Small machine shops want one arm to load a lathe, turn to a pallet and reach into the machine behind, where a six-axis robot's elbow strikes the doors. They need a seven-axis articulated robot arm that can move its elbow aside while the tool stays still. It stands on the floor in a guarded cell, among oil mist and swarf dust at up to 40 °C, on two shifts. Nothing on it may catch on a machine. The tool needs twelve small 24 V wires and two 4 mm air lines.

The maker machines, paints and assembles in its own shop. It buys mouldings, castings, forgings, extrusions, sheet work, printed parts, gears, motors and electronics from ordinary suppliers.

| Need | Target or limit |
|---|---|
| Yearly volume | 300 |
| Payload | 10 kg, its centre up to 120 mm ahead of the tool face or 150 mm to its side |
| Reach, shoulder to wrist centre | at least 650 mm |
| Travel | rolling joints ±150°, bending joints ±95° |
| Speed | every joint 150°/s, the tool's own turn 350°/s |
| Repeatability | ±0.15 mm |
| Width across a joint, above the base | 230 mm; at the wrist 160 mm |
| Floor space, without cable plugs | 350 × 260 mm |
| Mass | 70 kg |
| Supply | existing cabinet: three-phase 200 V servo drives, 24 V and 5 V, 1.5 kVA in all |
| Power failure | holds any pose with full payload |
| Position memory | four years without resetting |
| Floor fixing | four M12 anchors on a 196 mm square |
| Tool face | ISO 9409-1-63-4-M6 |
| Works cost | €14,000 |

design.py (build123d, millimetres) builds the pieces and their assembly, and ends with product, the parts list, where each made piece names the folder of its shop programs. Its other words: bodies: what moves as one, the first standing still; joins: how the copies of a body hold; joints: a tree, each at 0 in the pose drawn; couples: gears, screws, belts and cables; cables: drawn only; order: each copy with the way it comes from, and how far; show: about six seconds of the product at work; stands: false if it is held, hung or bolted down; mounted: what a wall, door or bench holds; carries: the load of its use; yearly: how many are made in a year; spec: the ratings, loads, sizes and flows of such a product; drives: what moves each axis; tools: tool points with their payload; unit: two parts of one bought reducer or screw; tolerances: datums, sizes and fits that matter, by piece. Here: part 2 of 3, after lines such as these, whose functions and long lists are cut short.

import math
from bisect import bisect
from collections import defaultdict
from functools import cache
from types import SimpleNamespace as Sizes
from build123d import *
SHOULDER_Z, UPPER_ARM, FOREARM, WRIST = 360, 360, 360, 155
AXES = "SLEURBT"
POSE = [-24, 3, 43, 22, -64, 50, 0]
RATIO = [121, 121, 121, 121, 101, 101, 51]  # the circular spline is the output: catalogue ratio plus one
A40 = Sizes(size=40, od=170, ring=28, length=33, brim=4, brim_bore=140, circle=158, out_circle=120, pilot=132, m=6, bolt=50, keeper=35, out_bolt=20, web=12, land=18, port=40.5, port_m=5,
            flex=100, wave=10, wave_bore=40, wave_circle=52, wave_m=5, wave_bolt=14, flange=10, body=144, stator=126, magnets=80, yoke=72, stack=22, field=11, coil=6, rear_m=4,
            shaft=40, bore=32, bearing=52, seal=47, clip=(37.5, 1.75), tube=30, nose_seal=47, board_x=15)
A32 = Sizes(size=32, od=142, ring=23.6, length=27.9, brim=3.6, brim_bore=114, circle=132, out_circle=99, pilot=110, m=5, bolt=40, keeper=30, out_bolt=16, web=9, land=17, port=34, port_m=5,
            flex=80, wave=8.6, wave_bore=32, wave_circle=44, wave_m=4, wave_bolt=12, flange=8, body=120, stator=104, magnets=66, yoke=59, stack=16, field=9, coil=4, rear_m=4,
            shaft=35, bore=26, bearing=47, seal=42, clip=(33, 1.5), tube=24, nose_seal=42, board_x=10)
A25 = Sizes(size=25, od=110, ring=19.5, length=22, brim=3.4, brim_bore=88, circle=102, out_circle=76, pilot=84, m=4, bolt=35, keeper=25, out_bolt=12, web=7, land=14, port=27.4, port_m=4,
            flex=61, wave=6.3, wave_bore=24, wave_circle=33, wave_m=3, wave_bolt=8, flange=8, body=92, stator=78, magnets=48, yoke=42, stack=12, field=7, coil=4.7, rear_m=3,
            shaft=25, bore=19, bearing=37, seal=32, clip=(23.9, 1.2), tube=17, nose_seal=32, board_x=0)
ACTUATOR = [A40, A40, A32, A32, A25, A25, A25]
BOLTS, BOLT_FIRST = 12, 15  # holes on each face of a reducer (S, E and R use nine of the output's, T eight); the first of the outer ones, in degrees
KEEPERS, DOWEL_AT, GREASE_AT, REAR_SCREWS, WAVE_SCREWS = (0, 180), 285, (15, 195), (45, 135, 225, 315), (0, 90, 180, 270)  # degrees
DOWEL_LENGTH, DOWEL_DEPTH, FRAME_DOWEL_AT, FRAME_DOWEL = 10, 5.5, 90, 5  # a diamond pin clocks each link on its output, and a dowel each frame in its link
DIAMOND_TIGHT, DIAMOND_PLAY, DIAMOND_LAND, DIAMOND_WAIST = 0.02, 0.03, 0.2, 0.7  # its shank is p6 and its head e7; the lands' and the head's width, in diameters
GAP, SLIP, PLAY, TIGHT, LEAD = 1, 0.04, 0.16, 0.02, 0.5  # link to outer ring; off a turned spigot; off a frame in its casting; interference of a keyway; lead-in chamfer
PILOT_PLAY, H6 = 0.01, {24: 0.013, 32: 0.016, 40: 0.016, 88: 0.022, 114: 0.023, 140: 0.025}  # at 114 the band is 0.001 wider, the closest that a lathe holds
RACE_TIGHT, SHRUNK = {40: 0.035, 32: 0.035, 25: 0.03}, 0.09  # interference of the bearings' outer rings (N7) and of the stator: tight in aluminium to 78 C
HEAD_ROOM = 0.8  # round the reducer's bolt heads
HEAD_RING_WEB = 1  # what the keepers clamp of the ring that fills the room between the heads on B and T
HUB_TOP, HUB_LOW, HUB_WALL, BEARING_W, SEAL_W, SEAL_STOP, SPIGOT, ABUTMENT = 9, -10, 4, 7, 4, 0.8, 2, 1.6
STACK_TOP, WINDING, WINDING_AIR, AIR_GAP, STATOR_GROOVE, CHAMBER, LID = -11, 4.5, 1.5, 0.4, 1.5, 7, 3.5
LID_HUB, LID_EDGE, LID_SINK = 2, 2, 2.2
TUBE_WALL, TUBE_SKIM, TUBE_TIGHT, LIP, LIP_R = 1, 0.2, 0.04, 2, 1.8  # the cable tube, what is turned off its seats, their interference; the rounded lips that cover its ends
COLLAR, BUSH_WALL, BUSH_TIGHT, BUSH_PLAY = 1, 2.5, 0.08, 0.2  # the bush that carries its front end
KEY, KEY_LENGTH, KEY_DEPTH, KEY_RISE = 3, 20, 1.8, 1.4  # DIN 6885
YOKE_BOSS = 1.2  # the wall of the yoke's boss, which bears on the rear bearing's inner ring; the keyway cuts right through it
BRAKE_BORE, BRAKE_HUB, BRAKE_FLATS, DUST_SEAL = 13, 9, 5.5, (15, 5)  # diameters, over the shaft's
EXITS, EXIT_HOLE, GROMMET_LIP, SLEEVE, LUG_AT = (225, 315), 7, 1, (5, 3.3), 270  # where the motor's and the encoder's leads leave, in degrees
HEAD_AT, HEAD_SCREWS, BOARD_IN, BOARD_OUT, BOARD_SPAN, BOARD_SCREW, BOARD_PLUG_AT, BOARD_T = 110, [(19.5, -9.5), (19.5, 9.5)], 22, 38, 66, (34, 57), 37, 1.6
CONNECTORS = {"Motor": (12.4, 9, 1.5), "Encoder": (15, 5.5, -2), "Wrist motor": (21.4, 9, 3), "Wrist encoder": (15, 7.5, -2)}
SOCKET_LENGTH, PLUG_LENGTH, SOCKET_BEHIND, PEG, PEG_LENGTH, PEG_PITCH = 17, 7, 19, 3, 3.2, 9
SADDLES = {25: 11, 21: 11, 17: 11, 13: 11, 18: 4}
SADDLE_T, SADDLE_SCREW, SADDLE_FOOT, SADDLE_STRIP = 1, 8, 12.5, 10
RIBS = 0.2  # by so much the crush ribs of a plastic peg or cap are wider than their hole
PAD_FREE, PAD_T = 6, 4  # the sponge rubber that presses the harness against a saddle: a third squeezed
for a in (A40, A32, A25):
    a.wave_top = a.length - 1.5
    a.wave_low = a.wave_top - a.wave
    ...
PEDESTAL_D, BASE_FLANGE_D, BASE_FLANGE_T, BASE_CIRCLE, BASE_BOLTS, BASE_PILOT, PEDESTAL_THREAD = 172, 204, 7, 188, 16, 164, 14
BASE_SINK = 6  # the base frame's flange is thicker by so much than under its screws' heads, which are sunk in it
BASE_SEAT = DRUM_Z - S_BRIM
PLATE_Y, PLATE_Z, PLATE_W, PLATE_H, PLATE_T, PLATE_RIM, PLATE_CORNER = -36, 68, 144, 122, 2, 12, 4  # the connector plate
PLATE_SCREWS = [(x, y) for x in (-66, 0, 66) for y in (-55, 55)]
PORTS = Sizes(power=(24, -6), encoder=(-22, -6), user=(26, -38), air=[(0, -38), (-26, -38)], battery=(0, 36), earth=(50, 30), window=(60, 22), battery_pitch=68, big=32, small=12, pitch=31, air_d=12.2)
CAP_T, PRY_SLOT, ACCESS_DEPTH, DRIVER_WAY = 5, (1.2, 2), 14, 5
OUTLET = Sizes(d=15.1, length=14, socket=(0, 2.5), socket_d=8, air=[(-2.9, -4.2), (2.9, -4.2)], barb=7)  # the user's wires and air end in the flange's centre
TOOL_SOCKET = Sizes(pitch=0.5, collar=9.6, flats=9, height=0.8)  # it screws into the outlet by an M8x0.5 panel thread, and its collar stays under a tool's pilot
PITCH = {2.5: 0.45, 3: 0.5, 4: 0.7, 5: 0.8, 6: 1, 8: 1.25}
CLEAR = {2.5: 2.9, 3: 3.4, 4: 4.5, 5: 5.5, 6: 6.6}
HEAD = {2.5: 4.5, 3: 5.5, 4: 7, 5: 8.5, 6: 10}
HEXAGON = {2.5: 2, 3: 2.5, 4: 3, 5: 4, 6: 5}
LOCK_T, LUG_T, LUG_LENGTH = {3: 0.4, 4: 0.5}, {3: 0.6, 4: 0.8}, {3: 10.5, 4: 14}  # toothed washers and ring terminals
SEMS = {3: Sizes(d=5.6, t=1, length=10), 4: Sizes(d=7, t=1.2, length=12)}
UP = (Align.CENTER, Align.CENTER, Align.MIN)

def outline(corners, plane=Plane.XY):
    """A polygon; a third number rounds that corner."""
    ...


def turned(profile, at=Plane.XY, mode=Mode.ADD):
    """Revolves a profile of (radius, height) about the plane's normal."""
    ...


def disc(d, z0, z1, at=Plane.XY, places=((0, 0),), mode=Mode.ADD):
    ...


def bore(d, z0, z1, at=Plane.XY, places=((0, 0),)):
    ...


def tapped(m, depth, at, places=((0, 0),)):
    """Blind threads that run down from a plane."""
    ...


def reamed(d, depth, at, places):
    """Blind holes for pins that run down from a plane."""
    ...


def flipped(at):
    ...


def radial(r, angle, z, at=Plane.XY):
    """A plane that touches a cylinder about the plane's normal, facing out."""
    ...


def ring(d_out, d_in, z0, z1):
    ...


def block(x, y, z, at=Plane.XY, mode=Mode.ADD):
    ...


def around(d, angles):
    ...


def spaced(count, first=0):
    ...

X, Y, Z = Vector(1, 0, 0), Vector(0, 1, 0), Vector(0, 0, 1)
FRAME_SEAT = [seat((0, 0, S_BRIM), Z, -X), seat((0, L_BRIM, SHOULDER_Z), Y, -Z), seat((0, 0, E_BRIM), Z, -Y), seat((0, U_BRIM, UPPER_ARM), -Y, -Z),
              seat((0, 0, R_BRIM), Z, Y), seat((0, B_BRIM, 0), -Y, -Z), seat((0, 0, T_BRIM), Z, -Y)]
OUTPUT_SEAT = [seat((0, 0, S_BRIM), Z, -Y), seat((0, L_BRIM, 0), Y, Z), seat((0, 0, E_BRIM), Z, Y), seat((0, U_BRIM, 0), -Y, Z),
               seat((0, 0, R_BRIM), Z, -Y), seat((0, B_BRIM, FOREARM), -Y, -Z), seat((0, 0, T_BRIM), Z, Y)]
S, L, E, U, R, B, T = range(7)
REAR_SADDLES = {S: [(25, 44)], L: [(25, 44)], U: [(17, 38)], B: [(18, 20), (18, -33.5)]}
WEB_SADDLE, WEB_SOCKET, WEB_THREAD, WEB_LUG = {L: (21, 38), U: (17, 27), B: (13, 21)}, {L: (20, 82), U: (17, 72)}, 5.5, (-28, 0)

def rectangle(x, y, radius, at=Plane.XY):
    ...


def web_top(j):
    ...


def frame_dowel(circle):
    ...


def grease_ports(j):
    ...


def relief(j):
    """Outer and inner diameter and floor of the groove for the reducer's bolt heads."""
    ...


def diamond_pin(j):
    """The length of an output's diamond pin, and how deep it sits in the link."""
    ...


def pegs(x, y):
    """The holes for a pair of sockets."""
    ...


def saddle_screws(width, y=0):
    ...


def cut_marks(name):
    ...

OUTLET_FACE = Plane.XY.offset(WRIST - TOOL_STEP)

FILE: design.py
# ================================================================ the actuators' made pieces
def frame_front(a):
    """The frame's profile from the reducer's seat over the hub and down its bore to the rear end of the motor's room."""
    hub, race, seal, stop = a.bearing / 2 + HUB_WALL, (a.bearing - RACE_TIGHT[a.size]) / 2, a.seal / 2, HUB_TOP - BEARING_W - SEAL_STOP
    spigot, shoulder = (a.brim_bore - PILOT_PLAY) / 2, HUB_LOW + BEARING_W
    return [(spigot, 0), (spigot, SPIGOT - LEAD), (spigot - LEAD, SPIGOT), (hub, SPIGOT), (hub, HUB_TOP), (race + LEAD, HUB_TOP), (race, HUB_TOP - LEAD), (race, HUB_TOP - BEARING_W),
            (seal - 1, HUB_TOP - BEARING_W), (seal - 1, stop), (seal, stop), (seal, shoulder + 0.8), (seal + 0.3, shoulder), (race, shoulder), (race, HUB_LOW + LEAD), (race + LEAD, HUB_LOW),
            (a.stator / 2 - 1.2, HUB_LOW), (a.stator / 2 - 1.2, STACK_TOP), (a.stator / 2, STACK_TOP), (a.stator / 2, a.back + LEAD), (a.stator / 2 + LEAD, a.back)]


def frame_profile(a):
    body = (a.body - PLAY) / 2
    return [(a.od / 2, -a.flange + LEAD), (a.od / 2, 0), *frame_front(a), (body - LEAD, a.back), (body, a.back + LEAD), (body, -a.flange), (a.od / 2 - LEAD, -a.flange)]


def base_frame_profile():
    a, pilot, flange, top = A40, (BASE_PILOT - PLAY) / 2, BASE_FLANGE_D / 2, BASE_SEAT + BASE_FLANGE_T + BASE_SINK
    return [(PEDESTAL_D / 2, -1), (PEDESTAL_D / 2 - 1, 0), *frame_front(a), (pilot - LEAD, a.back), (pilot, a.back + LEAD), (pilot, BASE_SEAT),
            (flange, BASE_SEAT), (flange, top - 1), (flange - 1, top), (PEDESTAL_D / 2, top)]


def winding_room(a):
    """Inner and outer diameter and floor of the groove for the stator's end winding."""
    return a.magnets, a.stator - 2.4, STACK_TOP + WINDING + WINDING_AIR


def stator_screw_seat(a, d):
    return radial(d / 2, 90, STACK_TOP - a.stack / 2)


def cut_frame(a, d):
    inner, outer, floor = winding_room(a)
    add(ring(outer, inner, HUB_LOW - 0.5, floor), mode=Mode.SUBTRACT)
    tapped(a.rear_m, 2 * a.rear_m + 2, flipped(Plane.XY.offset(a.back)), around(a.rear_circle, REAR_SCREWS))
    bore(4, 1, (a.stator - d) / 2 - 1, stator_screw_seat(a, d))


@cache
def make_frame(size):
    a = BY_SIZE[size]
    with BuildPart() as p:
        turned(frame_profile(a))
        cut_frame(a, a.body)
        bore(CLEAR[a.m], 1, -a.flange - 1, places=around(a.circle, spaced(BOLTS, BOLT_FIRST)))
        bore(3, 1, -a.flange - 1, places=around(a.circle, KEEPERS))
        reamed(a.m, FRAME_DOWEL, flipped(Plane.XY.offset(-a.flange)), around(a.circle, [-FRAME_DOWEL_AT]))
    return p.part


@cache
def make_base_frame():
    a = A40
    with BuildPart() as p:
        turned(base_frame_profile())
        cut_frame(a, PEDESTAL_D)
        tapped(a.m, PEDESTAL_THREAD, Plane.XY, around(a.circle, spaced(BOLTS, BOLT_FIRST)))
        bore(CLEAR[6], BASE_SEAT - 1, BASE_SEAT + BASE_FLANGE_T + 1, places=around(BASE_CIRCLE, spaced(BASE_BOLTS, 180 / BASE_BOLTS)))
        bore(HEAD[6] + 1, BASE_SEAT + BASE_FLANGE_T, BASE_SEAT + BASE_FLANGE_T + BASE_SINK + 1, places=around(BASE_CIRCLE, spaced(BASE_BOLTS, 180 / BASE_BOLTS)))
        reamed(a.m, FRAME_DOWEL, flipped(Plane.XY.offset(BASE_SEAT)), around(BASE_CIRCLE, [-FRAME_DOWEL_AT]))
        cut_marks("Base frame")
    return p.part


def nose(a):
    return a.wave_bore - PILOT_PLAY


def journal(a):
    """The hollow shaft from its rear end to the front bearing's shoulder. The bearings' seats are k5; the seal's track between them is smaller, like the rest that slides in the yoke and the hubs."""
    r, seat_r, track = (a.shaft - SLIP / 2) / 2, (a.shaft + 0.01) / 2, (HUB_LOW + BEARING_W, HUB_TOP - BEARING_W)
    return [(r - LEAD, a.shaft_end), (r, a.shaft_end + LEAD), (r, HUB_LOW - 0.5), (seat_r, HUB_LOW), (seat_r, track[0]), (r, track[0] + 0.5), (r, track[1] - 0.5), (seat_r, track[1]), (seat_r, HUB_TOP)]


def shaft_front(a):
    """Its nose pilots the wave generator and runs on into the link's seal, so that no grease gets into the bore."""
    shoulder, flange, pilot = (a.shaft - SLIP / 2) / 2 + ABUTMENT, a.wave_circle / 2 + a.wave_m + 0.5, nose(a) / 2
    return [(shoulder, HUB_TOP), (shoulder, HUB_TOP + 1), (flange, HUB_TOP + 1), (flange, a.wave_low), (pilot, a.wave_low), (pilot, a.nose_top - 2 * LEAD), (pilot - LEAD, a.nose_top)]


def clip_groove(a):
    return a.clip[0], a.clip_top - a.clip[1] - 0.1, a.clip_top


def key_slot(a):
    return radial(a.shaft / 2 - KEY_DEPTH, 0, a.key_low + KEY_LENGTH / 2)


@cache
def make_shaft(size):
    a = BY_SIZE[size]
    with BuildPart() as p:
        turned([*journal(a), *shaft_front(a), (a.bore / 2, a.nose_top), (a.bore / 2, a.shaft_end)])
        root, low, top = clip_groove(a)
        add(ring(a.shaft + 2, root, low, top), mode=Mode.SUBTRACT)
        with BuildSketch(key_slot(a)):
            SlotOverall(KEY_LENGTH, KEY - TIGHT)  # P9
        extrude(amount=KEY, mode=Mode.SUBTRACT)
        bore(a.wave_m, HUB_TOP + 0.9, a.wave_low + 1, places=around(a.wave_circle, WAVE_SCREWS))
    return p.part


def yoke_profile(a):
    r, boss, low = (a.yoke - SLIP) / 2, a.shaft / 2 + YOKE_BOSS, a.stack_low - 3
    return [(a.shaft / 2 + 0.3, HUB_LOW), (boss, HUB_LOW), (boss, STACK_TOP), (r - LEAD, STACK_TOP), (r, STACK_TOP - LEAD), (r, a.stack_low), (r + 1.5, a.stack_low), (r + 1.5, low),
            (a.shaft / 2 + 0.3, low), (a.shaft / 2, low + 0.3), (a.shaft / 2, HUB_LOW - 0.3)]


def keyway(a, z0, z1):
    block((0, a.shaft / 2 + KEY_RISE), (-KEY / 2, KEY / 2), (z0, z1), mode=Mode.SUBTRACT)


@cache
def make_rotor_yoke(size):
    a = BY_SIZE[size]
    with BuildPart() as p:
        turned(yoke_profile(a))
        keyway(a, 0, a.brake_top)
    return p.part


def tube_seat(a):
    return a.tube - TUBE_SKIM


def rear_cover_profile(a):
    """The cable tube is pressed into its hub, up to a rounded lip."""
    r, inside, rim = a.body / 2 - 0.2, a.stator / 2 + 0.05, a.field_low + 1
    mouth, hole, hub, top = a.tube / 2 - TUBE_WALL, (tube_seat(a) - TUBE_TIGHT) / 2, a.tube / 2 + 2.5, a.lid + LID_HUB
    return [(inside + 0.3, rim), (r, rim), (r, a.rear + LID_EDGE), (r - LID_EDGE, a.rear), (mouth, a.rear, LIP_R), (mouth, a.rear + LIP), (hole, a.rear + LIP), (hole, top - LEAD), (hole + LEAD, top),
            (hub, top), (hub, a.lid), (inside, a.lid), (inside, rim - 0.3)]


def exits(a):
    return around(a.exit_circle, EXITS)


def rear_socket(a):
    x, y = exits(a)[1]
    return x, y + SOCKET_BEHIND


def rear_notches(a):
    """The screws' heads lie in notches that are open to the side: both ends of each."""
    return zip(around(a.rear_circle, REAR_SCREWS), around(a.body + 2 * a.rear_m, REAR_SCREWS))


def rear_saddle_screws(a):
    j = next(j for j in REAR_SADDLES if ACTUATOR[j] is a)
    return [place for saddle in REAR_SADDLES[j] for place in saddle_screws(*saddle)]


@cache
def make_rear_cover(size, plain=False):
    """A plain one, deep in a roll housing, carries no sockets or saddle."""
    a = BY_SIZE[size]
    with BuildPart() as p:
        turned(rear_cover_profile(a))
        with BuildSketch(Plane.XY.offset(a.rear)):
            for ends in rear_notches(a):
                SlotArc(Edge.make_line(*ends), 2 * a.rear_m)
        extrude(amount=LID_SINK, dir=Z, mode=Mode.SUBTRACT)
        bore(CLEAR[a.rear_m], a.rear - 1, a.back, places=around(a.rear_circle, REAR_SCREWS))
        bore(EXIT_HOLE, a.rear - 1, a.lid + 1, places=exits(a))
        if not plain:
            bore(3, a.rear - 1, a.lid + 1, places=rear_saddle_screws(a))
            bore(PEG, a.rear - 1, a.lid + 1, places=pegs(*rear_socket(a)))
    return p.part


def tube_profile(a, last=False):
    """Both ends are turned: the rear one for its press fit, the front one to run in the link's bush. The last axis' tube is shorter, and is bored to run on the flange's outlet."""
    r, seat_r, inside, low = a.tube / 2, tube_seat(a) / 2, a.tube / 2 - TUBE_WALL, a.rear + LIP
    rear = [(inside, low), (seat_r - 0.3, low), (seat_r, low + 0.6), (seat_r, a.lid + LID_HUB + 1), (r, a.lid + LID_HUB + 1.5)]
    if last:
        top, bored = a.bush_low - 0.5, (OUTLET.d + BUSH_PLAY) / 2
        return rear, [(r, top), (bored + 0.3, top), (bored, top - 0.6), (bored, top - OUTLET.length), (inside, top - OUTLET.length - 0.5)]
    return rear, [(r, a.bush_low - 1.5), (seat_r, a.bush_low - 1), (seat_r, a.tube_top - 0.6), (seat_r - 0.3, a.tube_top), (inside, a.tube_top)]


@cache
def make_cable_tube(size, last=False):
    rear, front = tube_profile(BY_SIZE[size], last)
    with BuildPart() as p:
        turned(rear + front)
    return p.part


def bush_profile(a):
    """It turns with the link, so that the harness doesn't slide on its lip. The nose seal holds its collar in."""
    collar, r, hole, mouth = a.nose_seal / 2 - 0.2, a.tube / 2 + BUSH_WALL + BUSH_TIGHT / 2, (tube_seat(a) + BUSH_PLAY) / 2, a.tube / 2 - TUBE_WALL
    return [(collar, a.bush_low), (collar, a.bush_low + COLLAR), (r, a.bush_low + COLLAR), (r, a.bush_top - LEAD), (r - LEAD, a.bush_top),
            (mouth, a.bush_top, LIP_R), (mouth, a.bush_top - LIP), (hole, a.bush_top - LIP), (hole, a.bush_low + LEAD), (hole + LEAD, a.bush_low)]


@cache
def make_tube_bush(size):
    with BuildPart() as p:
        turned(bush_profile(BY_SIZE[size]))
    return p.part


def board_screws(shift=0):
    return [(x + shift, y) for x, y in around(2 * BOARD_SCREW[0], (BOARD_SCREW[1], -BOARD_SCREW[1]))]


def board_plugs():
    return around(BOARD_IN + BOARD_OUT, (BOARD_PLUG_AT, -BOARD_PLUG_AT))


@cache
def make_interface_board():
    """The bare board: a sector that lies round the slit disc."""
    inner, outer = (around(2 * r, (-BOARD_SPAN, 0, BOARD_SPAN)) for r in (BOARD_IN, BOARD_OUT))
    with BuildPart() as p:
        with BuildSketch():
            with BuildLine():
                ThreePointArc(inner)
                ThreePointArc(outer)
                Line(inner[0], outer[0])
                Line(inner[2], outer[2])
            make_face()
        extrude(amount=BOARD_T, dir=Z)
        bore(2.7, 0, BOARD_T, places=board_screws())
    return p.part


@cache
def make_head_ring():
    """It fills the room between the screw heads on the reducers of B and T. Its inner edge is bevelled for the round root of the forearm's groove, and the tool flange's grease plugs come out over its two notches."""
    a = A25
    r, inner = a.od / 2, relief(B)[1] / 2 + GAP
    with BuildPart() as p:
        turned([(inner, 0), (r, 0), (r, a.m - LEAD), (r - LEAD, a.m), (inner + 2, a.m), (inner, a.m - 2)])
        for m, angles, low in ((a.m, spaced(BOLTS, BOLT_FIRST), -1), (3, KEEPERS, HEAD_RING_WEB)):
            with BuildSketch(Plane.XY.offset(low)):
                for ends in zip(around(a.circle, angles), around(a.od + 20, angles)):
                    SlotArc(Edge.make_line(*ends), HEAD[m] + HEAD_ROOM)
            extrude(amount=a.m + 2, dir=Z, mode=Mode.SUBTRACT)
        bore(CLEAR[3], -1, HEAD_RING_WEB + 1, places=around(a.circle, KEEPERS))
        block((-2.5, 2.5), (-r - 1, r + 1), (a.m - 1, a.m + 1), mode=Mode.SUBTRACT)
    return p.part


@cache
def make_harness_saddle(width):
    w, t, h, foot = width / 2, SADDLE_T, PAD_T + SADDLES[width], width / 2 + SADDLE_FOOT
    side = [(foot, 0), (foot, t), (w + t, t, t), (w + t, h + t, 2 * t)], [(w, h, t), (w, 0, 2 * t)]
    back = lambda points: [(-x, *rest) for x, *rest in points[::-1]]
    with BuildPart() as p:
        extrude(outline([*side[0], *back(side[0]), *back(side[1]), *side[1]], Plane.XZ), SADDLE_STRIP / 2, both=True)
        bore(CLEAR[3], 0, t, places=saddle_screws(width))
    return p.part


def port_screws():
    return [(x + i * PORTS.pitch / 2, y + k * PORTS.pitch / 2) for x, y in (PORTS.power, PORTS.encoder) for i in (-1, 1) for k in (-1, 1)]


def battery_screws():
    return [(PORTS.battery[0] + k * PORTS.battery_pitch / 2, PORTS.battery[1]) for k in (-1, 1)]


def plate_holes():
    return [(CLEAR[4], [*PLATE_SCREWS, PORTS.earth]), (CLEAR[3], port_screws()), (PORTS.big, [PORTS.power, PORTS.encoder]), (PORTS.small + 0.2, [PORTS.user]), (PORTS.air_d, PORTS.air)]


@cache
def make_connector_plate():
    with BuildPart() as p:
        with BuildSketch():
            RectangleRounded(PLATE_W, PLATE_H, PLATE_CORNER)
            with Locations(PORTS.battery):
                RectangleRounded(*PORTS.window, 1, mode=Mode.SUBTRACT)
        extrude(amount=PLATE_T)
        for d, places in [*plate_holes(), (3, battery_screws())]:
            bore(d, 0, PLATE_T, places=places)
    return p.part


# ================================================================ the actuators' bought pieces
BY_SIZE = {a.size: a for a in (A40, A32, A25)}
CORD, GROOVE_W, GROOVE_DEPTH = 1.5, 2.2, 1.2  # O-rings


def o_rings(a):
    """Mean diameters of the O-rings under the brim and on the output face."""
    return a.brim_bore + 3.5, a.flex + 6.5


def rollers(a):
    """Radius, height and half diagonal of the crossed rollers' track."""
    return a.pilot / 2 + 0.25, a.brim + (a.ring - a.brim) * 0.34, a.m * 0.75


@cache
def make_flexspline(size):
    a = BY_SIZE[size]
    r = a.flex / 2
    with BuildPart() as p:
        turned([(a.od / 2, 0), (a.od / 2, a.brim), (r + 0.6, a.brim), (r + 0.6, a.wave_low - 1), (r + 1.2, a.wave_low), (r + 1.2, a.wave_top), (r, a.wave_top), (r, a.brim - 0.5),
                (a.brim_bore / 2, a.brim - 0.5), (a.brim_bore / 2, 0)])
        add(ring(o_rings(a)[0] + GROOVE_W, o_rings(a)[0] - GROOVE_W, 0, GROOVE_DEPTH), mode=Mode.SUBTRACT)
        bore(CLEAR[a.m], 0, a.brim, places=around(a.circle, spaced(BOLTS, BOLT_FIRST)))
        bore(CLEAR[3], 0, a.brim, places=around(a.circle, KEEPERS))
    return p.part


@cache
def make_outer_ring(size):
    """As sold, with plain through holes."""
    a = BY_SIZE[size]
    r, z, h = rollers(a)
    with BuildPart() as p:
        turned([(a.od / 2, a.brim), (a.od / 2, a.ring), (r + 0.25, a.ring), (r + 0.25, z + h - 0.25), (r + h, z), (r + 0.25, z - h + 0.25), (r + 0.25, a.brim)])
        bore(CLEAR[a.m], 0, a.ring, places=around(a.circle, spaced(BOLTS, BOLT_FIRST)))
        bore(CLEAR[3], 0, a.ring, places=around(a.circle, KEEPERS))
    return p.part


@cache
def make_crossed_rollers(size):
    r, z, h = rollers(BY_SIZE[size])
    with BuildPart() as p:
        turned([(r + h - 0.06, z), (r, z + h - 0.06), (r - h + 0.06, z), (r, z - h + 0.06)])
    return p.part


def out_thread(a):
    return a.m * 2 + 0.5


@cache
def make_circular_spline(size):
    a = BY_SIZE[size]
    (r, z, h), inner, face = rollers(a), a.flex / 2 + 1.35, Plane.XY.offset(a.length)
    with BuildPart() as p:
        turned([(r - 0.27, a.brim + 1), (r - 0.27, z - h + 0.27), (r - h, z), (r - 0.27, z + h - 0.27), (r - 0.27, a.length - 0.3), (r - 0.57, a.length), (inner, a.length), (inner, a.wave_low - 1),
                (inner + 1.5, a.wave_low - 2.5), (inner + 1.5, a.brim + 1)])
        add(ring(o_rings(a)[1] + GROOVE_W, o_rings(a)[1] - GROOVE_W, a.length - GROOVE_DEPTH, a.length), mode=Mode.SUBTRACT)
        bore(a.m, 0, -out_thread(a), face, around(a.out_circle, spaced(BOLTS)))
        bore(a.m, 0, -DOWEL_DEPTH, face, around(a.out_circle, [DOWEL_AT]))
    return p.part


def wave_seat(a):
    return a.wave_top - a.wave_m + 0.5


@cache
def make_wave_generator(size):
    """The wave plug with its flexible ball bearing."""
    a = BY_SIZE[size]
    r, low, top, balls = a.flex / 2 - 0.05, a.wave_low, a.wave_top, a.wave * 0.7
    with BuildPart() as p:
        turned([(a.wave_bore / 2, low), (r - balls - 1, low), (r - balls - 1, low + 1.2), (r - 1, low + 1.2), (r - 1, low), (r, low), (r, top), (r - 1, top), (r - 1, top - 1.2),
                (r - balls - 1, top - 1.2), (r - balls - 1, top), (a.wave_bore / 2, top)])
        places = around(a.wave_circle, WAVE_SCREWS)
        bore(CLEAR[a.wave_m], low, top, places=places)
        bore(HEAD[a.wave_m] + 0.6, wave_seat(a), top, places=places)
    return p.part


def stator_slots(a, clear=0):
    """Twelve slots, as a sketch."""
    inner, outer = a.magnets / 2 + AIR_GAP + 1.6, a.stator / 2 - 3.6
    with BuildSketch() as s:
        with PolarLocations((inner + outer) / 2, 12, 15):
            Rectangle(outer - inner - clear, inner * 0.3 - clear)
    return s.sketch


@cache
def make_stator(size):
    a = BY_SIZE[size]
    with BuildPart() as p:
        add(ring(a.stator + SHRUNK, a.magnets + 2 * AIR_GAP, a.stack_low, STACK_TOP))
        extrude(stator_slots(a), a.stack_low, mode=Mode.SUBTRACT)
        block((-2.02, 2.02), (a.stator / 2 - STATOR_GROOVE, a.stator), (a.stack_low, STACK_TOP), mode=Mode.SUBTRACT)  # the set screw keys it here
    return p.part


@cache
def make_winding(size):
    """Its end turns are moulded in resin, with air between them and all earthed metal."""
    a = BY_SIZE[size]
    inner, outer = winding_room(a)[0] / 2 + WINDING_AIR, winding_room(a)[1] / 2 - WINDING_AIR
    with BuildPart() as p:
        turned([(inner, STACK_TOP), (outer, STACK_TOP), (outer, STACK_TOP + WINDING, 2), (inner, STACK_TOP + WINDING, 2)])
        turned([(inner, a.stack_low), (outer, a.stack_low), (outer, a.stack_low - WINDING, 2), (inner, a.stack_low - WINDING, 2)])
        extrude(Plane.XY.offset(STACK_TOP) * stator_slots(a, 0.4), -a.stack)
    return p.part


@cache
def make_rotor_magnets(size):
    """Ten poles on a thin sleeve."""
    a = BY_SIZE[size]
    with BuildPart() as p:
        add(ring(a.magnets, a.yoke, a.stack_low, STACK_TOP))
        with Locations((0, 0, a.stack_low)), PolarLocations(a.magnets / 2, 10):
            Box(4, 1.5, a.stack, align=UP, mode=Mode.SUBTRACT)
    return p.part


def head_plane(a):
    """The read head's foot on the brake's field core: x points away from the shaft, z to the rear."""
    at = radial(a.shaft / 2, HEAD_AT, a.field_low)
    return Plane(at.origin, at.z_dir, -Z)


def head_screws(a):
    return [tuple(head_plane(a).from_local_coords(place))[:2] for place in HEAD_SCREWS]


def board_bosses(a):
    return board_screws(a.board_x)


def lead_plane(a):
    """Where the motor's leads pass the brake: x points away from the shaft."""
    return Plane((*exits(a)[0], 0), (*exits(a)[0], 0), Z)


def lug_plane(a):
    """The earth lug's seat on the field core; the barrel points at the motor's exit."""
    way_out = Vector(*exits(a)[0], 0)
    place = way_out.rotate(Axis.Z, (LUG_AT - EXITS[0]) * A25.exit_circle / a.exit_circle)
    return Plane(place + Z * a.field_low, (place - way_out).cross(-Z), -Z)


COIL_LEADS = (-6.5, 0)  # the coil's own potted hole, beside the motor's


@cache
def make_brake_core(size):
    """The field core with its flange, three spacers and the side plate. With its dust seal it is the wall between the linings and the encoder."""
    a = BY_SIZE[size]
    r, inner, flange, seal = a.stator / 2 - 0.05, (a.shaft + BRAKE_BORE) / 2, a.body / 2 - 0.2, (a.shaft + DUST_SEAL[0]) / 2
    with BuildPart() as p:
        turned([(inner, a.field_low + SEAL_W), (seal, a.field_low + SEAL_W), (seal, a.field_low + LEAD), (seal + 0.3, a.field_low), (r, a.field_low), (r, a.field_low + 1),
                (flange, a.field_low + 1), (flange, a.back), (r, a.back), (r, a.field_top), (inner, a.field_top)])
        add(make_brake_coil(size), mode=Mode.SUBTRACT)
        add(ring(a.stator - 2, 2 * inner, a.brake_top - 2, a.brake_top))
        disc(4, a.field_top, a.brake_top - 2, places=brake_spacers(a))
        disc(5.5, a.field_low, a.field_low - 1, places=board_bosses(a))
        bore(CLEAR[a.rear_m], a.field_low, a.back, places=around(a.rear_circle, REAR_SCREWS))
        bore(2.5, a.field_low - 1, a.field_low + 4.5, places=board_bosses(a) + head_screws(a))
        bore(3, 0, -5, lug_plane(a))
        bore(SLEEVE[0], a.brake_top, a.field_low, lead_plane(a))
        bore(2.2, a.field_top, a.field_low, lead_plane(a), [COIL_LEADS])
    return p.part


def brake_spacers(a):
    return around(a.stator - 7, spaced(3, 30))


@cache
def make_brake_coil(size):
    a = BY_SIZE[size]
    return ring(a.exit_circle - SLEEVE[0] - 2, a.shaft + BRAKE_BORE + 7, a.field_top - a.coil, a.field_top)


@cache
def make_brake_armature(size):
    """As drawn up to the core; its stroke is 0.2. An open notch keeps it off the motor's leads."""
    a, notch = BY_SIZE[size], SLEEVE[0] / 2 + 1.5
    with BuildPart() as p:
        add(ring(a.stator - 2, a.shaft + BRAKE_BORE, a.field_top, a.brake_top - 4.5))
        bore(4.1, a.field_top, a.brake_top, places=brake_spacers(a))
        bore(2 * notch, a.field_top, a.brake_top, lead_plane(a))
        block((0, 10), (-notch, notch), (a.field_top, a.brake_top), lead_plane(a), Mode.SUBTRACT)
    return p.part


def hub_square(a, play=0):
    """A square with round corners; the key lies under one of them."""
    with BuildSketch() as s:
        Circle((a.shaft + BRAKE_HUB + play) / 2)
        Rectangle(a.shaft + BRAKE_FLATS + play, a.shaft + BRAKE_FLATS + play, rotation=45, mode=Mode.INTERSECT)
    return s.sketch


@cache
def make_brake_hub(size):
    a = BY_SIZE[size]
    with BuildPart() as p:
        extrude(Plane.XY.offset(a.clip_top) * hub_square(a), a.stack_low - 3 - a.clip_top, dir=Z)
        bore(a.shaft, a.clip_top, a.stack_low)
        keyway(a, a.clip_top, a.stack_low)
    return p.part

@cache
def make_friction_disc(size):
    """The lined disc, as it runs with the brake released. It floats along its hub, so that both faces brake."""
    a = BY_SIZE[size]
    with BuildPart() as p:
        disc(a.exit_circle - SLEEVE[0] - 4, a.brake_top - 4.4, a.brake_top - 2.1)
        extrude(hub_square(a, 0.06), a.field_top, dir=Z, mode=Mode.SUBTRACT)
    return p.part


@cache
def make_lead_sleeve(size):
    a = BY_SIZE[size]
    return ring(SLEEVE[0] + SLIP, SLEEVE[1], a.field_low - 1, a.stack_low - WINDING)


def disc_screw_seat(a):
    return radial(a.shaft / 2 - SLIP / 4 + 3, HEAD_AT + 180, a.field_low - 2)


SLIT_DISC = (4.2, 4.8)  # behind the field core


@cache
def make_slit_disc(size):
    """Its hub runs in the dust seal."""
    a = BY_SIZE[size]
    r, track, top = a.shaft / 2, (a.shaft + DUST_SEAL[1]) / 2, a.field_low + SEAL_W + 0.5
    face, back = (a.field_low - z for z in SLIT_DISC)
    with BuildPart() as p:
        turned([(r, back), (r + 8.5, back), (r + 8.5, face), (r + 3, face), (r + 3, a.field_low - 0.3), (track, a.field_low - 0.3), (track, top - 1), (track - LEAD, top), (r, top)])
        bore(3, 1, -4, disc_screw_seat(a))
    return p.part


@cache
def make_read_head():
    """A fork with the LED on one side of the disc and the detector on the other; its back holds the magnetic turn counter."""
    with BuildPart() as p:
        block((4.5, 22), (-6, 6), (0, CHAMBER - 0.5))
        block((16.5, 22.5), (-12.5, 12.5), (0, 2))
        block((0, 9.5), (-6, 6), (SLIT_DISC[0] - 0.5, SLIT_DISC[1] + 0.5), mode=Mode.SUBTRACT)
        bore(CLEAR[2.5], 0, 2, places=HEAD_SCREWS)
    return p.part


@cache
def make_grommet():
    """As fitted: z = 0 is the rear cover's inner face."""
    r, lip = (EXIT_HOLE + SLIP) / 2, EXIT_HOLE / 2 + 0.8
    with BuildPart() as p:
        turned([(2.05, GROMMET_LIP), (r, GROMMET_LIP), (lip, 0), (r, 0), (r, -LID), (lip, -LID), (lip, -LID - GROMMET_LIP), (2.05, -LID - GROMMET_LIP)])
    return p.part


def plug_nose(kind, mode):
    """Two tongues, one each side of the socket's key."""
    w, h, key = CONNECTORS[kind]
    for x in ((1 - w / 2, key - 0.4), (key + 0.4, w / 2 - 1)):
        block(x, (0, SOCKET_LENGTH / 2), (1, h - 1), mode=mode)


@cache
def make_socket(kind):
    """z = 0 is the face that it stands on. Its mouth looks along +y; a ramp on its back is the catch for the plug's latch."""
    (w, h, _), end = CONNECTORS[kind], SOCKET_LENGTH / 2
    with BuildPart() as p:
        block((-w / 2, w / 2), (-end, end), (0, h))
        plug_nose(kind, Mode.SUBTRACT)
        extrude(outline([(end - 4, h), (end - 1, h), (end - 4, h + 1.1)], Plane.YZ), 1.5, both=True)
        disc(PEG + RIBS, -PEG_LENGTH, 0, places=[(0, k * PEG_PITCH / 2) for k in (-1, 1)])
    return p.part


@cache
def make_plug(kind):
    (w, h, _), end = CONNECTORS[kind], SOCKET_LENGTH / 2
    with BuildPart() as p:
        plug_nose(kind, Mode.ADD)
        block((0.5 - w / 2, w / 2 - 0.5), (end, end + PLUG_LENGTH), (0.5, h - 0.5))
        extrude(outline([(end + 1, h - 0.5), (end + 2.5, h - 0.5), (end + 2.5, h + 1.3), (end + PLUG_LENGTH, h + 1.3), (end + PLUG_LENGTH, h + 2.2), (end - 6, h + 2.2), (end - 6, h + 1.3),
                         (end - 4.1, h + 0.45), (end - 4.1, h + 1.3), (end + 1, h + 1.3)], Plane.YZ), 2.5, both=True)
    return p.part


# ================================================================ standard parts
@cache
def make_cap_screw(m, length, low_head=None):
    h, hexagon = (low_head, HEXAGON[m - 1]) if low_head else (m, HEXAGON[m])
    with BuildPart() as p:
        turned([(0, -length), (m / 2 - 0.1 * m, -length), (m / 2, 0.1 * m - length), (m / 2, 0), (HEAD[m] / 2, 0), (HEAD[m] / 2, h - 0.1 * m), (HEAD[m] / 2 - 0.1 * m, h), (0, h)])
        with BuildSketch(Plane.XY.offset(h)):
            RegularPolygon(hexagon / 2, 6, major_radius=False)
        extrude(amount=-0.55 * m, mode=Mode.SUBTRACT)
    return p.part


@cache
def make_sems_screw(m):
    """A cap screw with its split spring washer, which is drawn pressed flat; z = 0 is the washer's bearing face."""
    washer = SEMS[m]
    with BuildPart() as p:
        disc(washer.d, 0, washer.t)
        block((0, washer.d), (-0.2, 0.2), (0, washer.t), mode=Mode.SUBTRACT)
        with Locations((0, 0, washer.t)):
            add(make_cap_screw(m, washer.length))
    return p.part


@cache
def make_button_screw(m, length):
    r, h = 0.95 * m, 0.55 * m
    with BuildPart() as p:
        turned([(0, -length), (m / 2, -length), (m / 2, 0), (r, 0), (r, 0.15 * h), (0.9 * r, 0.4 * h), (0.42 * r, h), (0, h)])
        with BuildSketch(Plane.XY.offset(h)):
            RegularPolygon(0.3 * m, 6, major_radius=False)
        extrude(amount=-0.6 * h, mode=Mode.SUBTRACT)
    return p.part


@cache
def make_set_screw(m, length):
    with BuildPart() as p:
        turned([(0, -length), (0.38 * m, -length), (m / 2, 0.12 * m - length), (m / 2, 0), (0, 0)])
        with BuildSketch():
            RegularPolygon(m / 4, 6, major_radius=False)
        extrude(amount=-0.39 * length, mode=Mode.SUBTRACT)
    return p.part


@cache
def make_pin(d, z0, z1):
    with BuildPart() as p:
        turned([(0, z0), (d / 2 - LEAD, z0), (d / 2, z0 + LEAD), (d / 2, z1 - LEAD), (d / 2 - LEAD, z1), (0, z1)])
    return p.part


@cache
def make_diamond_pin(d, length=DOWEL_LENGTH, depth=DOWEL_DEPTH):
    """z = 0 is the link's seat, with the shank above it. The head bears on two lands along y and is relieved along x, the way to the pilot's centre."""
    shank, r, tip, land = (d + DIAMOND_TIGHT) / 2, (d - DIAMOND_PLAY) / 2, depth - length, DIAMOND_LAND * d / 2
    with BuildPart() as p:
        turned([(0, tip), (r - LEAD, tip), (r, tip + 2 * LEAD), (r, 0), (shank, 0), (shank, depth - LEAD), (shank - LEAD, depth), (0, depth)])
        for way in (-1, 1):
            extrude(outline([(way * land, r), (way * DIAMOND_WAIST * d / 2, 0), (way * land, -r), (way * d, -r), (way * d, r)]), -tip, dir=-Z, mode=Mode.SUBTRACT)
    return p.part


@cache
def make_stud(m, length):
    with BuildPart() as p:
        turned([(0, -length), (0.45 * m, -length), (m / 2, 0.05 * m - length), (m / 2, 0), (0, 0)])
    return p.part


@cache
def make_ring(d_out, d_in, height):
    return ring(d_out, d_in, 0, height)


def race(a):
    return a.shaft + 3.8


@cache
def make_oil_seal(d_out, d_in):
    """As fitted: its rubber case and its lip are both squeezed."""
    r, lip = d_out / 2, d_in / 2
    with BuildPart() as p:
        turned([(r, 0), (r, SEAL_W), (r - 1, SEAL_W), (r - 1, 1.2), (lip + 1.6, 1.2), (lip + 1.2, 3.2), (lip, 2.8), (lip + 0.8, 0)])
    return p.part


def make_dust_seal(size):
    return make_oil_seal(*(BY_SIZE[size].shaft + more for more in DUST_SEAL))


@cache
def make_o_ring(mean):
    with BuildPart() as p:
        Torus(mean / 2, CORD / 2)
    return p.part


@cache
def make_key():
    with BuildPart() as p:
        with BuildSketch():
            SlotOverall(KEY_LENGTH, KEY)
        extrude(amount=KEY)
    return p.part


@cache
def make_circlip(size):
    a = BY_SIZE[size]
    with BuildPart() as p:
        add(ring(a.clip[0] + 7, a.clip[0], -a.clip[1], 0))
        block((-40, 0), (-2, 2), (-2, 0), mode=Mode.SUBTRACT)
    return p.part


@cache
def make_nut(m, across, height):
    with BuildPart() as p:
        with BuildSketch():
            RegularPolygon(across / 2, 6, major_radius=False)
        extrude(amount=height)
        turned([(m / 2, 0), (across / 2, 0), (0.6 * across, 0.06 * across), (0.6 * across, height - 0.06 * across), (across / 2, height), (m / 2, height)], mode=Mode.INTERSECT)
    return p.part


@cache
def make_panel_socket():
    """A square-flange circular receptacle, mounted behind the plate: z = 0 is the plate's inner face."""
    with BuildPart() as p:
        with BuildSketch():
            RectangleRounded(PORTS.pitch + 8, PORTS.pitch + 8, 3)
        extrude(amount=-4)
        disc(PORTS.big - 0.5, -14, 20)
        bore(PORTS.big - 5, 6, 20)
        block((-1, 1), (PORTS.big / 2 - 4, PORTS.big / 2 - 2), (6, 20))
        bore(3, -4, 0, places=[(i * PORTS.pitch / 2, k * PORTS.pitch / 2) for i in (-1, 1) for k in (-1, 1)])
    return p.part


@cache
def make_bulkhead(passage):
    """An M12 x 1 bulkhead fitting or receptacle: z = 0 is the plate's outer face."""
    with BuildPart() as p:
        with BuildSketch():
            RegularPolygon(7, 6, major_radius=False)
        extrude(amount=4)
        disc(12, -14, 12)
        bore(passage, -14, 12)
    return p.part


@cache
def make_battery():
    """Its holder goes in from outside, and its flange is the lid of the plate's window."""
    (w, h), pitch = PORTS.window, PORTS.battery_pitch
    with BuildPart() as p:
        block((1 - w / 2, w / 2 - 1), (1 - h / 2, h / 2 - 1), (0, -20))
        extrude(rectangle((-pitch / 2 - 5, pitch / 2 + 5), (-h / 2 - 2, h / 2 + 2), 3), 3)
        bore(CLEAR[3], 0, 3, places=[(k * pitch / 2, 0) for k in (-1, 1)])
    return p.part


@cache
def make_tool_socket():
    with BuildPart() as p:
        with BuildSketch():
            Circle(TOOL_SOCKET.collar / 2)
            Rectangle(TOOL_SOCKET.collar + 1, TOOL_SOCKET.flats, mode=Mode.INTERSECT)
        extrude(amount=TOOL_SOCKET.height)
        disc(OUTLET.socket_d, 0, -OUTLET.length)
        bore(OUTLET.socket_d - 1.6, TOOL_SOCKET.height, -8)
        block((-0.5, 0.5), (OUTLET.socket_d / 2 - 1.4, OUTLET.socket_d / 2 - 0.5), (0, -8))
    return p.part


@cache
def make_hose_barb():
    with BuildPart() as p:
        with BuildSketch():
            RegularPolygon(2, 6, major_radius=False)
        extrude(amount=2)
        turned([(0, -4.5), (1.5, -4.5), (1.5, 2), (1.2, 2), (1.2, 4), (1.5, 4), (1.1, OUTLET.barb), (0, OUTLET.barb)])
        bore(1.6, -4.5, OUTLET.barb)
    return p.part


@cache
def make_earth_lug(m):
    """A ring terminal; its barrel points along -y."""
    with BuildPart() as p:
        disc(2 * m, 0, LUG_T[m])
        block((-m / 2, m / 2), (-LUG_LENGTH[m] / 2, 0), (0, LUG_T[m]))
        disc(m, LUG_LENGTH[m] / 2, LUG_LENGTH[m], Plane.XZ.shift_origin((0, 0, m / 2)))
        bore(m + 0.2, 0, 1)
    return p.part


@cache
def make_harness_pad(width):
    with BuildPart() as p:
        Box(width - 1, SADDLE_STRIP, PAD_T, align=UP)
    return p.part


@cache
def make_hole_cap(d):
    with BuildPart() as p:
        disc(d + RIBS, -CAP_T, 0)
        block((-d / 4, d / 4), (-PRY_SLOT[0] / 2, PRY_SLOT[0] / 2), (-PRY_SLOT[1], 0), mode=Mode.SUBTRACT)
    return p.part


# ================================================================ where every copy stands, in the order of assembly
# The harness is threaded through each tube and laid under each saddle as the arm grows, and its crimped contacts go into their plugs afterwards
LINKS = ["base", "turret", "shoulder link", "upper arm", "elbow link", "forearm", "wrist", "flange"]
FRAMES = [Location()]
for j, rise in enumerate((0, SHOULDER_Z, 0, UPPER_ARM, 0, FOREARM, 0)):
    FRAMES.append(FRAMES[-1] * Pos(0, 0, rise) * (Rot(0, POSE[j], 0) if j % 2 else Rot(0, 0, POSE[j])))
PIECES, at, BODIES, JOINS = {}, defaultdict(list), defaultdict(list), []
WHITE, BLUE, GOLD = "#e4e4e2 paint", "#0b3f8c paint", "#6e5318 zinc"


def host(j):
    """The link that holds actuator j's frame, and the link on its output."""
    return (j + 1, j) if j == B else (j, j + 1)


def posed(link, plane=Plane.XY):
    return Plane(FRAMES[link] * plane.location)


def made(name, material, finish, folder=None, **more):
    PIECES[name] = {"folder": folder or name.lower().replace(" ", "_"), "material": material, "finish": finish, **more}
    return name


def bought(name, what, finish=None, grams=None, material=None, **more):
    PIECES[name] = {"bought": what, **{k: v for k, v in dict(finish=finish, grams=grams, material=material).items() if v}, **more}
    return name


def thread(m, places, z0, z1, male=False):
    return [{"male": male, "d": m, "pitch": PITCH[m], "from": [x, y, z0], "to": [x, y, z1]} for x, y in places]


def put(name, body, plane, places=((0, 0),)):
    """Sets copies of a piece on a plane, and gives their names."""
    first = len(at[name])
    at[name] += [plane.location * Pos(x, y) for x, y in places]
    copies = [f"{name}-{k + 1}" for k in range(first, len(at[name]))]
    BODIES[body] += copies
    return copies


def step(copies, way, travel):
    return {"put": copies, "from": list(way), "travel": travel}


def screws(m, length, body, plane, places, kind="Screw", finish="blackened steel"):
    standard = {"Screw": "ISO4762", "Button screw": "ISO7380", "Set screw": "ISO4026", "Painted screw": "ISO4762"}[kind]
    name = bought(f"{kind} M{m}x{length}", f"{standard} M{m}x{length}", WHITE if kind == "Painted screw" else finish)
    return step(put(name, body, plane, places), plane.z_dir, length + 2)


def sems_screws(m, body, plane, places):
    length = SEMS[m].length
    name = bought(f"Screw with spring washer M{m}x{length}", f"socket cap screw M{m}x{length} with captive spring lock washer", "blackened steel", threads=thread(m, [(0, 0)], 0, SEMS[m].t - length, True))
    return step(put(name, body, plane, places), plane.z_dir, length + 2)


def join(a, b, how):
    JOINS.append([a[0], b[0], how])


def sized(name, width):
    return name if width == max(SADDLES) else f"{name} {width}"


def saddle(body, holder, plane, width, y):
    pad = put(bought(sized("Harness pad", width), f"self-adhesive EPDM foam pad {width - 1}x{SADDLE_STRIP}x{PAD_FREE}", "black rubber", 0.3, "foam"), body, plane, [(0, y)])
    join(pad, holder, "glue")
    copy = put(made(sized("Harness saddle", width), "stainless steel 304", "stainless steel"), body, plane, [(0, y)])
    return [step(pad, plane.z_dir, 30), step(copy, plane.z_dir, 30), screws(3, 5, body, plane.offset(SADDLE_T), saddle_screws(width, y))]


def lid_face(j):
    """The back of an actuator's rear cover, in its link."""
    return Plane(FRAME_SEAT[j].offset(ACTUATOR[j].rear).origin, -FRAME_SEAT[j].x_dir, -FRAME_SEAT[j].z_dir)


def rear_saddles(j):
    link = host(j)[0]
    return [s for width, y in REAR_SADDLES[j] for s in saddle(LINKS[link], DRIVEN[j].lid, posed(link, lid_face(j)), width, y)]


def sockets(j):
    """The kinds and seats of an axis' motor and encoder sockets. All stand right under a cover, but for those of S."""
    if j in (E, R):
        (x, y), web = WEB_SOCKET[j - 1], OUTPUT_SEAT[j - 1].offset(web_top(j - 1))
        face = Plane(web.origin + web.y_dir * y, -web.x_dir, web.z_dir)
    else:
        (x, y), lid = rear_socket(ACTUATOR[j]), lid_face(min(j, B))
        face = lid.shift_origin(lid.origin + lid.y_dir * y)
    kinds = ("Wrist motor", "Wrist encoder") if j >= B else ("Motor", "Encoder")
    return [(kind, Plane(face.origin + FRAME_SEAT[j].x_dir * side * x, face.x_dir, face.z_dir)) for kind, side in zip(kinds, (-1, 1))]


RATINGS = {"Motor": "6-pole 3 mm pitch 250 V 8 A", "Encoder": "6-pole 2 mm pitch 30 V 2 A", "Wrist motor": "12-pole 3 mm pitch 250 V 5 A", "Wrist encoder": "12-pole 2 mm pitch 30 V 2 A"}


def plugged(j):
    link, steps = host(j)[0], []
    holder = [LINKS[link].capitalize() + "-1"] if j in (E, R) else DRIVEN[j].lid
    for (kind, seat_at), finish in zip(sockets(j), ("white plastic", "black plastic")):
        plane = posed(link, seat_at)
        socket, plug = (put(bought(f"{kind} {half}", f"keyed latching wire {half} {RATINGS[kind]}", finish, 2, "PA6"), LINKS[link], plane) for half in ("socket", "plug"))
        join(socket, holder, "press")
        join(plug, socket, "snap")
        steps += [step(socket, plane.z_dir, 40), {"put": plug, "path": [list(plane.y_dir * (SOCKET_LENGTH / 2 + 0.3)), list(plane.z_dir * 40)]}]
    return steps


def earth_terminal(m, body, plane):
    """A toothed washer that bites the metal, and the lug on it."""
    washer = put(bought(f"Lock washer M{m}", f"toothed lock washer DIN 6798 A M{m}", "zinc steel", {3: 0.06, 4: 0.13}[m], "spring steel"), body, plane)
    lug = put(bought(f"Earth lug M{m}", f"ring terminal M{m}", "brass", {3: 0.5, 4: 1.1}[m], "copper"), body, plane.offset(LOCK_T[m]))
    return [step(washer, plane.z_dir, 15), step(lug, plane.z_dir, 15)]


def earthed(body, plane):
    return [*earth_terminal(3, body, plane), screws(3, 5, body, plane.offset(LOCK_T[3] + LUG_T[3]), [(0, 0)])]


GRAMS = {  # from the catalogues, or worked out from the parts' volumes
    40: dict(flexspline=270, outer=1380, rollers=110, spline=950, wave=380, stator=970, winding=550, magnets=155, core=830, coil=210, armature=190, hub=42, disc=70, slit=30, inner=13, race=20),
    32: dict(flexspline=170, outer=830, rollers=65, spline=600, wave=205, stator=480, winding=330, magnets=80, core=530, coil=80, armature=120, hub=37, disc=42, slit=27, inner=11, race=17),
    25: dict(flexspline=95, outer=385, rollers=32, spline=290, wave=88, stator=215, winding=175, magnets=36, core=250, coil=35, armature=65, hub=27, disc=19, slit=20, inner=8, race=13)}
MOTORS = {40: "frameless AC servo motor 200 V 900 W 2.85 N m", 32: "frameless AC servo motor 200 V 440 W 1.4 N m", 25: "frameless AC servo motor 200 V 220 W 0.7 N m"}
BRAKES = {40: "spring-applied brake 24 V 14 W 5 N m", 32: "spring-applied brake 24 V 10 W 2.6 N m", 25: "spring-applied brake 24 V 7 W 1.4 N m"}
# The front bearing runs open in the reducer's grease; the rear one, behind the oil seal, is shielded and carries its own. Both rings are pressed, so the clearance is C4.
BEARINGS = {a.size: [f"ball bearing {number}{kind} C4 {a.shaft}x{a.bearing}x{BEARING_W}" for kind in ("", " ZZ")] for a, number in ((A40, 6808), (A32, 6807), (A25, 6805))}
DRIVEN = {}


def actuator(j):
    """The steps that build one actuator on the bench."""
    a, (fixed, out), tag = ACTUATOR[j], host(j), ACTUATOR[j].size
    here, there, grams = posed(fixed, FRAME_SEAT[j]), posed(out, OUTPUT_SEAT[j]), GRAMS[a.size]
    fixed, out, rotor = LINKS[fixed], LINKS[out], f"{AXES[j]} rotor"
    front, rear, far = here.z_dir, -here.z_dir, 110
    frame = put(made("Base frame", "aluminium 6061-T6", WHITE) if j == S else made(f"Frame {tag}", "aluminium 6061-T6", WHITE), fixed, here)
    stator = put(bought(f"Stator {tag}", MOTORS[tag] + ", resin-moulded stator", "dark grey steel", grams["stator"]), fixed, here)
    winding = put(bought(f"Stator winding {tag}", MOTORS[tag] + ", resin-moulded stator", "copper", grams["winding"]), fixed, here)
    join(stator, frame, "press")  # shrunk into the warmed frame
    lock = stator_screw_seat(a, a.stator + 2 * (a.stator_screw - STATOR_GROOVE))
    steps = [{"put": frame}, step(stator + winding, rear, 70), screws(4, a.stator_screw, fixed, Plane(here.location * lock.location), [(0, 0)], "Set screw") | {"travel": 30}]

    shaft, bearings = put(made(f"Hollow shaft {tag}", "alloy steel 42CrMo4", "steel"), rotor, here), []
    for side, what, z in zip(("Front", "Rear"), BEARINGS[tag], (HUB_TOP - BEARING_W, HUB_LOW)):
        outer = put(bought(f"{side} bearing outer ring {tag}", what, "steel", grams["race"], "bearing steel 100Cr6"), fixed, here.offset(z))
        inner = put(bought(f"{side} bearing inner ring {tag}", what, "steel", grams["inner"], "bearing steel 100Cr6"), rotor, here.offset(z))
        join(outer, frame, "press")
        join(inner, shaft, "press")
        bearings.append(outer + inner)
    # The seal follows the shaft, over a fitting sleeve that covers the keyway and the circlip's groove.
    seal = put(bought(f"Shaft seal {tag}", f"oil seal {a.shaft}x{a.seal}x{SEAL_W} FKM", "black rubber", 3, "rubber FKM"), fixed, here.offset(HUB_TOP - BEARING_W - SEAL_STOP - SEAL_W))
    join(seal, frame, "press")
    steps += [step(bearings[0], front, 70), step(shaft, front, far), step(seal, rear, 70), step(bearings[1], rear, 70)]

    key = put(bought("Key", f"parallel key DIN 6885 A {KEY}x{KEY}x{KEY_LENGTH}", "steel", 1.4, "steel C45"), rotor, Plane(here.location * key_slot(a).location))
    join(key, shaft, "press")
    yoke = put(made(f"Rotor yoke {tag}", "free-cutting steel 11SMnPb30", "blackened steel"), rotor, here)
    magnets = put(bought(f"Rotor magnets {tag}", MOTORS[tag] + ", rotor magnet ring", "nickel", grams["magnets"]), rotor, here)
    join(magnets, yoke, "glue")
    steps += [{"put": key, "path": [list(here.x_dir * 3), list(rear * 70)]}, {"group": f"rotor {AXES[j]}", "steps": [{"put": yoke}, step(magnets, front, 30)]}, step([f"@rotor {AXES[j]}"], rear, 70)]

    taps = thread(2.5, board_bosses(a), a.field_low - 1, a.field_low + 4.5) + thread(2.5, head_screws(a), a.field_low, a.field_low + 4.5)
    taps += thread(3, [tuple(lug_plane(a).origin)[:2]], a.field_low, a.field_low + 5)
    brake = put(bought(f"Brake field core {tag}", BRAKES[tag], "blackened steel", grams["core"], threads=taps), fixed, here)
    brake += put(bought(f"Brake coil {tag}", BRAKES[tag], "copper", grams["coil"]), fixed, here)
    brake += put(bought(f"Brake armature {tag}", BRAKES[tag], "steel", grams["armature"]), fixed, here)
    brake += put(bought(f"Brake hub {tag}", BRAKES[tag], "steel", grams["hub"]), rotor, here)
    brake += put(bought(f"Brake friction disc {tag}", BRAKES[tag], "#8a6a48 plastic", grams["disc"]), rotor, here)
    clip = put(bought(f"Circlip {tag}", f"circlip DIN 471 {a.shaft}x{a.clip[1]}", "blackened steel", 3, "spring steel", flexible=True), rotor, here.offset(a.clip_top))
    join(clip, shaft, "snap")
    sleeve = put(bought(f"Lead sleeve {tag}", f"silicone sleeving {SLEEVE[1]}x{SLEEVE[0]} 4 kV", "white plastic", 0.3, "silicone"), fixed, Plane(here.location * lead_plane(a).location))
    dust = put(bought(f"Dust seal {tag}", f"lip seal {a.shaft + DUST_SEAL[1]}x{a.shaft + DUST_SEAL[0]}x{SEAL_W} FKM, greased for life", "black rubber", 3, "rubber FKM"), fixed, here.offset(a.field_low))
    join(sleeve, brake, "press")
    join(dust, brake, "press")
    steps += [step(brake, rear, 60), step(clip, rear, 40), step(sleeve, rear, 40), step(dust, rear, 20)]

    encoder = "multi-turn optical absolute encoder kit 17 bit 5 V 60 mA, 3.3 V logic, with a magnetic turn counter on 2.5-5.5 V 10 uA"
    slit = disc_screw_seat(a)
    hub_thread = [{"male": False, "d": 3, "pitch": PITCH[3], "from": list(slit.origin), "to": list(slit.offset(-3).origin)}]
    head = Plane(here.location * head_plane(a).location)
    kit = put(bought("Encoder read head", encoder, "black plastic", 3), fixed, head) + put(bought(f"Encoder slit disc {tag}", encoder, "chrome", grams["slit"], threads=hub_thread), rotor, here)
    board_at = Plane(here.from_local_coords((a.board_x, 0, a.field_low - 1)), here.x_dir, rear)
    steps += [step(kit, rear, 30), screws(2.5, 5, fixed, head.offset(2), HEAD_SCREWS, "Button screw"),
              screws(3, 3, rotor, Plane(here.location * slit.location), [(0, 0)], "Set screw"),
              step(put(made("Interface board", "FR4", "green plastic"), fixed, board_at), rear, 30), screws(2.5, 6, fixed, board_at.offset(BOARD_T), board_screws(), "Button screw"),
              *earthed(fixed, Plane(here.location * lug_plane(a).location))]

    # The leads are drawn out through the grommets as the cover goes on, and end in their sockets outside it.
    lid = put(made(f"Rear cover {tag}" if j in REAR_SADDLES else f"Plain rear cover {tag}", "aluminium 6061-T6", "aluminium"), fixed, here)
    tube = put(made(f"Cable tube {tag}" + " T" * (j == T), "stainless steel 304", "stainless steel"), fixed, here)
    grommets = put(bought("Grommet", f"grommet {EXIT_HOLE}x4x{LID}", "black rubber", 0.2, "rubber NBR"), fixed, here.offset(a.lid), exits(a))
    join(tube, lid, "press")
    JOINS.extend([grommet, lid[0], "snap"] for grommet in grommets)
    steps += [{"group": f"rear cover {AXES[j]}", "steps": [{"put": lid}, step(tube, front, 20), step(grommets, front, 20)]}, step([f"@rear cover {AXES[j]}"], rear, far),
              screws(a.rear_m, 20, fixed, posed(host(j)[0], lid_face(j)).offset(-LID_SINK), around(a.rear_circle, REAR_SCREWS), "Button screw")]

    gear, mark = f"strain wave reducer SHD-{tag}-{RATIO[j] - 1}-2SH", f"{tag} T" if j == T else tag
    taps = thread(a.m, around(a.out_circle, spaced(BOLTS)), a.length, a.length - out_thread(a))
    flexspline = put(bought(f"Flexspline {mark}", gear, WHITE, grams["flexspline"]), fixed, here)
    wave = put(bought(f"Wave generator {mark}", gear, "steel", grams["wave"]), rotor, here)
    spline = put(bought(f"Circular spline {mark}", gear, "steel", grams["spline"], threads=taps), out, there)
    bearing = put(bought(f"Output bearing ring {mark}", gear, WHITE, grams["outer"]), fixed, here) + put(bought(f"Crossed rollers {mark}", gear, "chrome", grams["rollers"]), fixed, here)
    seals = [put(bought(f"O-ring {d - CORD:g}x{CORD}", f"ORING {d - CORD:g}x{CORD}", "black rubber", material="rubber NBR"), body, plane)
             for d, body, plane in zip(o_rings(a), (fixed, out), (here.offset(GROOVE_DEPTH / 2), there.offset(a.length - GROOVE_DEPTH / 2)))]
    foot, circle = (BASE_SEAT, BASE_CIRCLE) if j == S else (-a.flange, a.circle)
    dowel = put(bought(f"Dowel {a.m}x{DOWEL_LENGTH}", f"ISO2338 {a.m}x{DOWEL_LENGTH}"), fixed, here.offset(foot + FRAME_DOWEL - DOWEL_LENGTH), frame_dowel(circle))
    join(dowel, frame, "press")
    if j == S:
        held = screws(a.m, 40, fixed, here.offset(a.ring), around(a.circle, spaced(BOLTS, BOLT_FIRST)))
    else:
        held = screws(3, a.keeper, fixed, here.offset(a.ring + HEAD_RING_WEB * (j in (B, T))), around(a.circle, KEEPERS), "Painted screw" if j == T else "Screw")
    filler = [step(put(made("Head ring", "aluminium 6061-T6", WHITE), fixed, here.offset(a.ring)), front, 60)] if j in (B, T) else []
    steps += [step(seals[0], front, 60), step(flexspline + wave + spline + bearing, front, 60), screws(a.wave_m, a.wave_bolt, rotor, here.offset(wave_seat(a)), around(a.wave_circle, WAVE_SCREWS)),
              *filler, held, step(seals[1], front, 20), step(dowel, rear, 70)]
    DRIVEN[j] = Sizes(stator=stator[0], rotor=magnets[0], wave=wave[0], driven=(flexspline if j == B else spline)[0], here=here, fixed=fixed, body=rotor, lid=lid)
    return {"group": f"actuator {AXES[j]}", "steps": steps + (plugged(S) + rear_saddles(S) if j == S else [])}


def mounted(j):
    """Builds an actuator and bolts it into its link."""
    a, link = ACTUATOR[j], host(j)[0]
    here = posed(link, FRAME_SEAT[j])
    if j == S:
        bolts = screws(6, 16, LINKS[link], here.offset(BASE_SEAT + BASE_FLANGE_T), around(BASE_CIRCLE, spaced(BASE_BOLTS, 180 / BASE_BOLTS)), "Painted screw")
    else:
        bolts = screws(a.m, a.bolt, LINKS[link], here.offset(a.ring), around(a.circle, spaced(BOLTS, BOLT_FIRST)), "Painted screw" if j == T else "Screw")
    return [actuator(j), step([f"@actuator {AXES[j]}"], here.z_dir, 90), bolts]


def flange_outlet():
    """The user's socket and two air ports, which are plugged until a tool needs them."""
    face = posed(7, OUTLET_FACE)
    outlet = put(made("Flange outlet", "acetal (POM)", "black plastic"), "flange", face)
    panel = [t | {"pitch": TOOL_SOCKET.pitch} for t in thread(OUTLET.socket_d, [(0, 0)], 0, -OUTLET.length, True)]
    what = f"miniature push-pull receptacle 12-pole 30 V 1.5 A, sealed, screw-in M{OUTLET.socket_d}x{TOOL_SOCKET.pitch}"
    socket = put(bought("Tool socket", what, "nickel", 3, threads=panel), "flange", face, [OUTLET.socket])
    taps = thread(3, [(0, 0)], 0, -4.5, True)
    barbs = put(bought("Hose barb", "barb fitting M3 for 4 mm tube", "nickel", 0.6, threads=taps), "flange", flipped(face.offset(-OUTLET.length)), [(x, -y) for x, y in OUTLET.air])
    return outlet, {"group": "flange outlet", "steps": [{"put": outlet}, step(socket, face.z_dir, 20), step(barbs, -face.z_dir, 10), screws(3, 3, "flange", face, OUTLET.air, "Set screw")]}


def prepared(link, name, material="aluminium A356", finish=WHITE):  # A356-T6
    """A link with the diamond pins, tube bushes, nose seals and grease plugs of the outputs that it sits on."""
    casting = put(made(name, material, finish), LINKS[link], posed(link))
    steps = [{"put": casting}]
    for j in (k for k in range(7) if host(k)[1] == link):
        a, there = ACTUATOR[j], posed(link, OUTPUT_SEAT[j])
        # The pin is pressed into the bare link and slides into the circular spline, so that no press force goes through the reducer.
        place, size = radial(a.out_circle / 2, DOWEL_AT, a.length, there), f"{a.m}x{diamond_pin(j)[0]}"
        pin = put(bought(f"Diamond pin {size}", f"hardened diamond locating pin {size}, shank p6, head e7", "steel", material="tool steel O1"), LINKS[link], Plane(place.origin, place.z_dir, there.z_dir))
        join(pin, casting, "press")
        steps.append(step(pin, -there.z_dir, 40))
        if j == T:
            bush, group = flange_outlet()
            steps += [group, step(["@flange outlet"], -there.z_dir, 40)]
        else:
            bush = put(made(f"Tube bush {a.size}", "acetal (POM)", "black plastic"), LINKS[link], there)
            steps.append(step(bush, -there.z_dir, 60))
        seal = put(bought(f"Nose seal {a.size}", f"oil seal {a.wave_bore}x{a.nose_seal}x{SEAL_W} FKM", "black rubber", 3, "rubber FKM"), LINKS[link], flipped(there.offset(a.length + SEAL_W)))
        join(bush, casting, "press")
        join(seal, casting, "press")
        steps.append(step(seal, -there.z_dir, 40))
        steps += [screws(a.port_m, 5, LINKS[link], posed(link, port.offset(-0.5)), [(0, 0)], "Set screw") for port in grease_ports(j)]
    return steps


# The forearm lies between two outputs and has no frame to earth it.
FOREARM_LUG = Plane(OUTPUT_SEAT[B].from_local_coords((*WEB_LUG, web_top(B))), OUTPUT_SEAT[B].y_dir, OUTPUT_SEAT[B].z_dir)
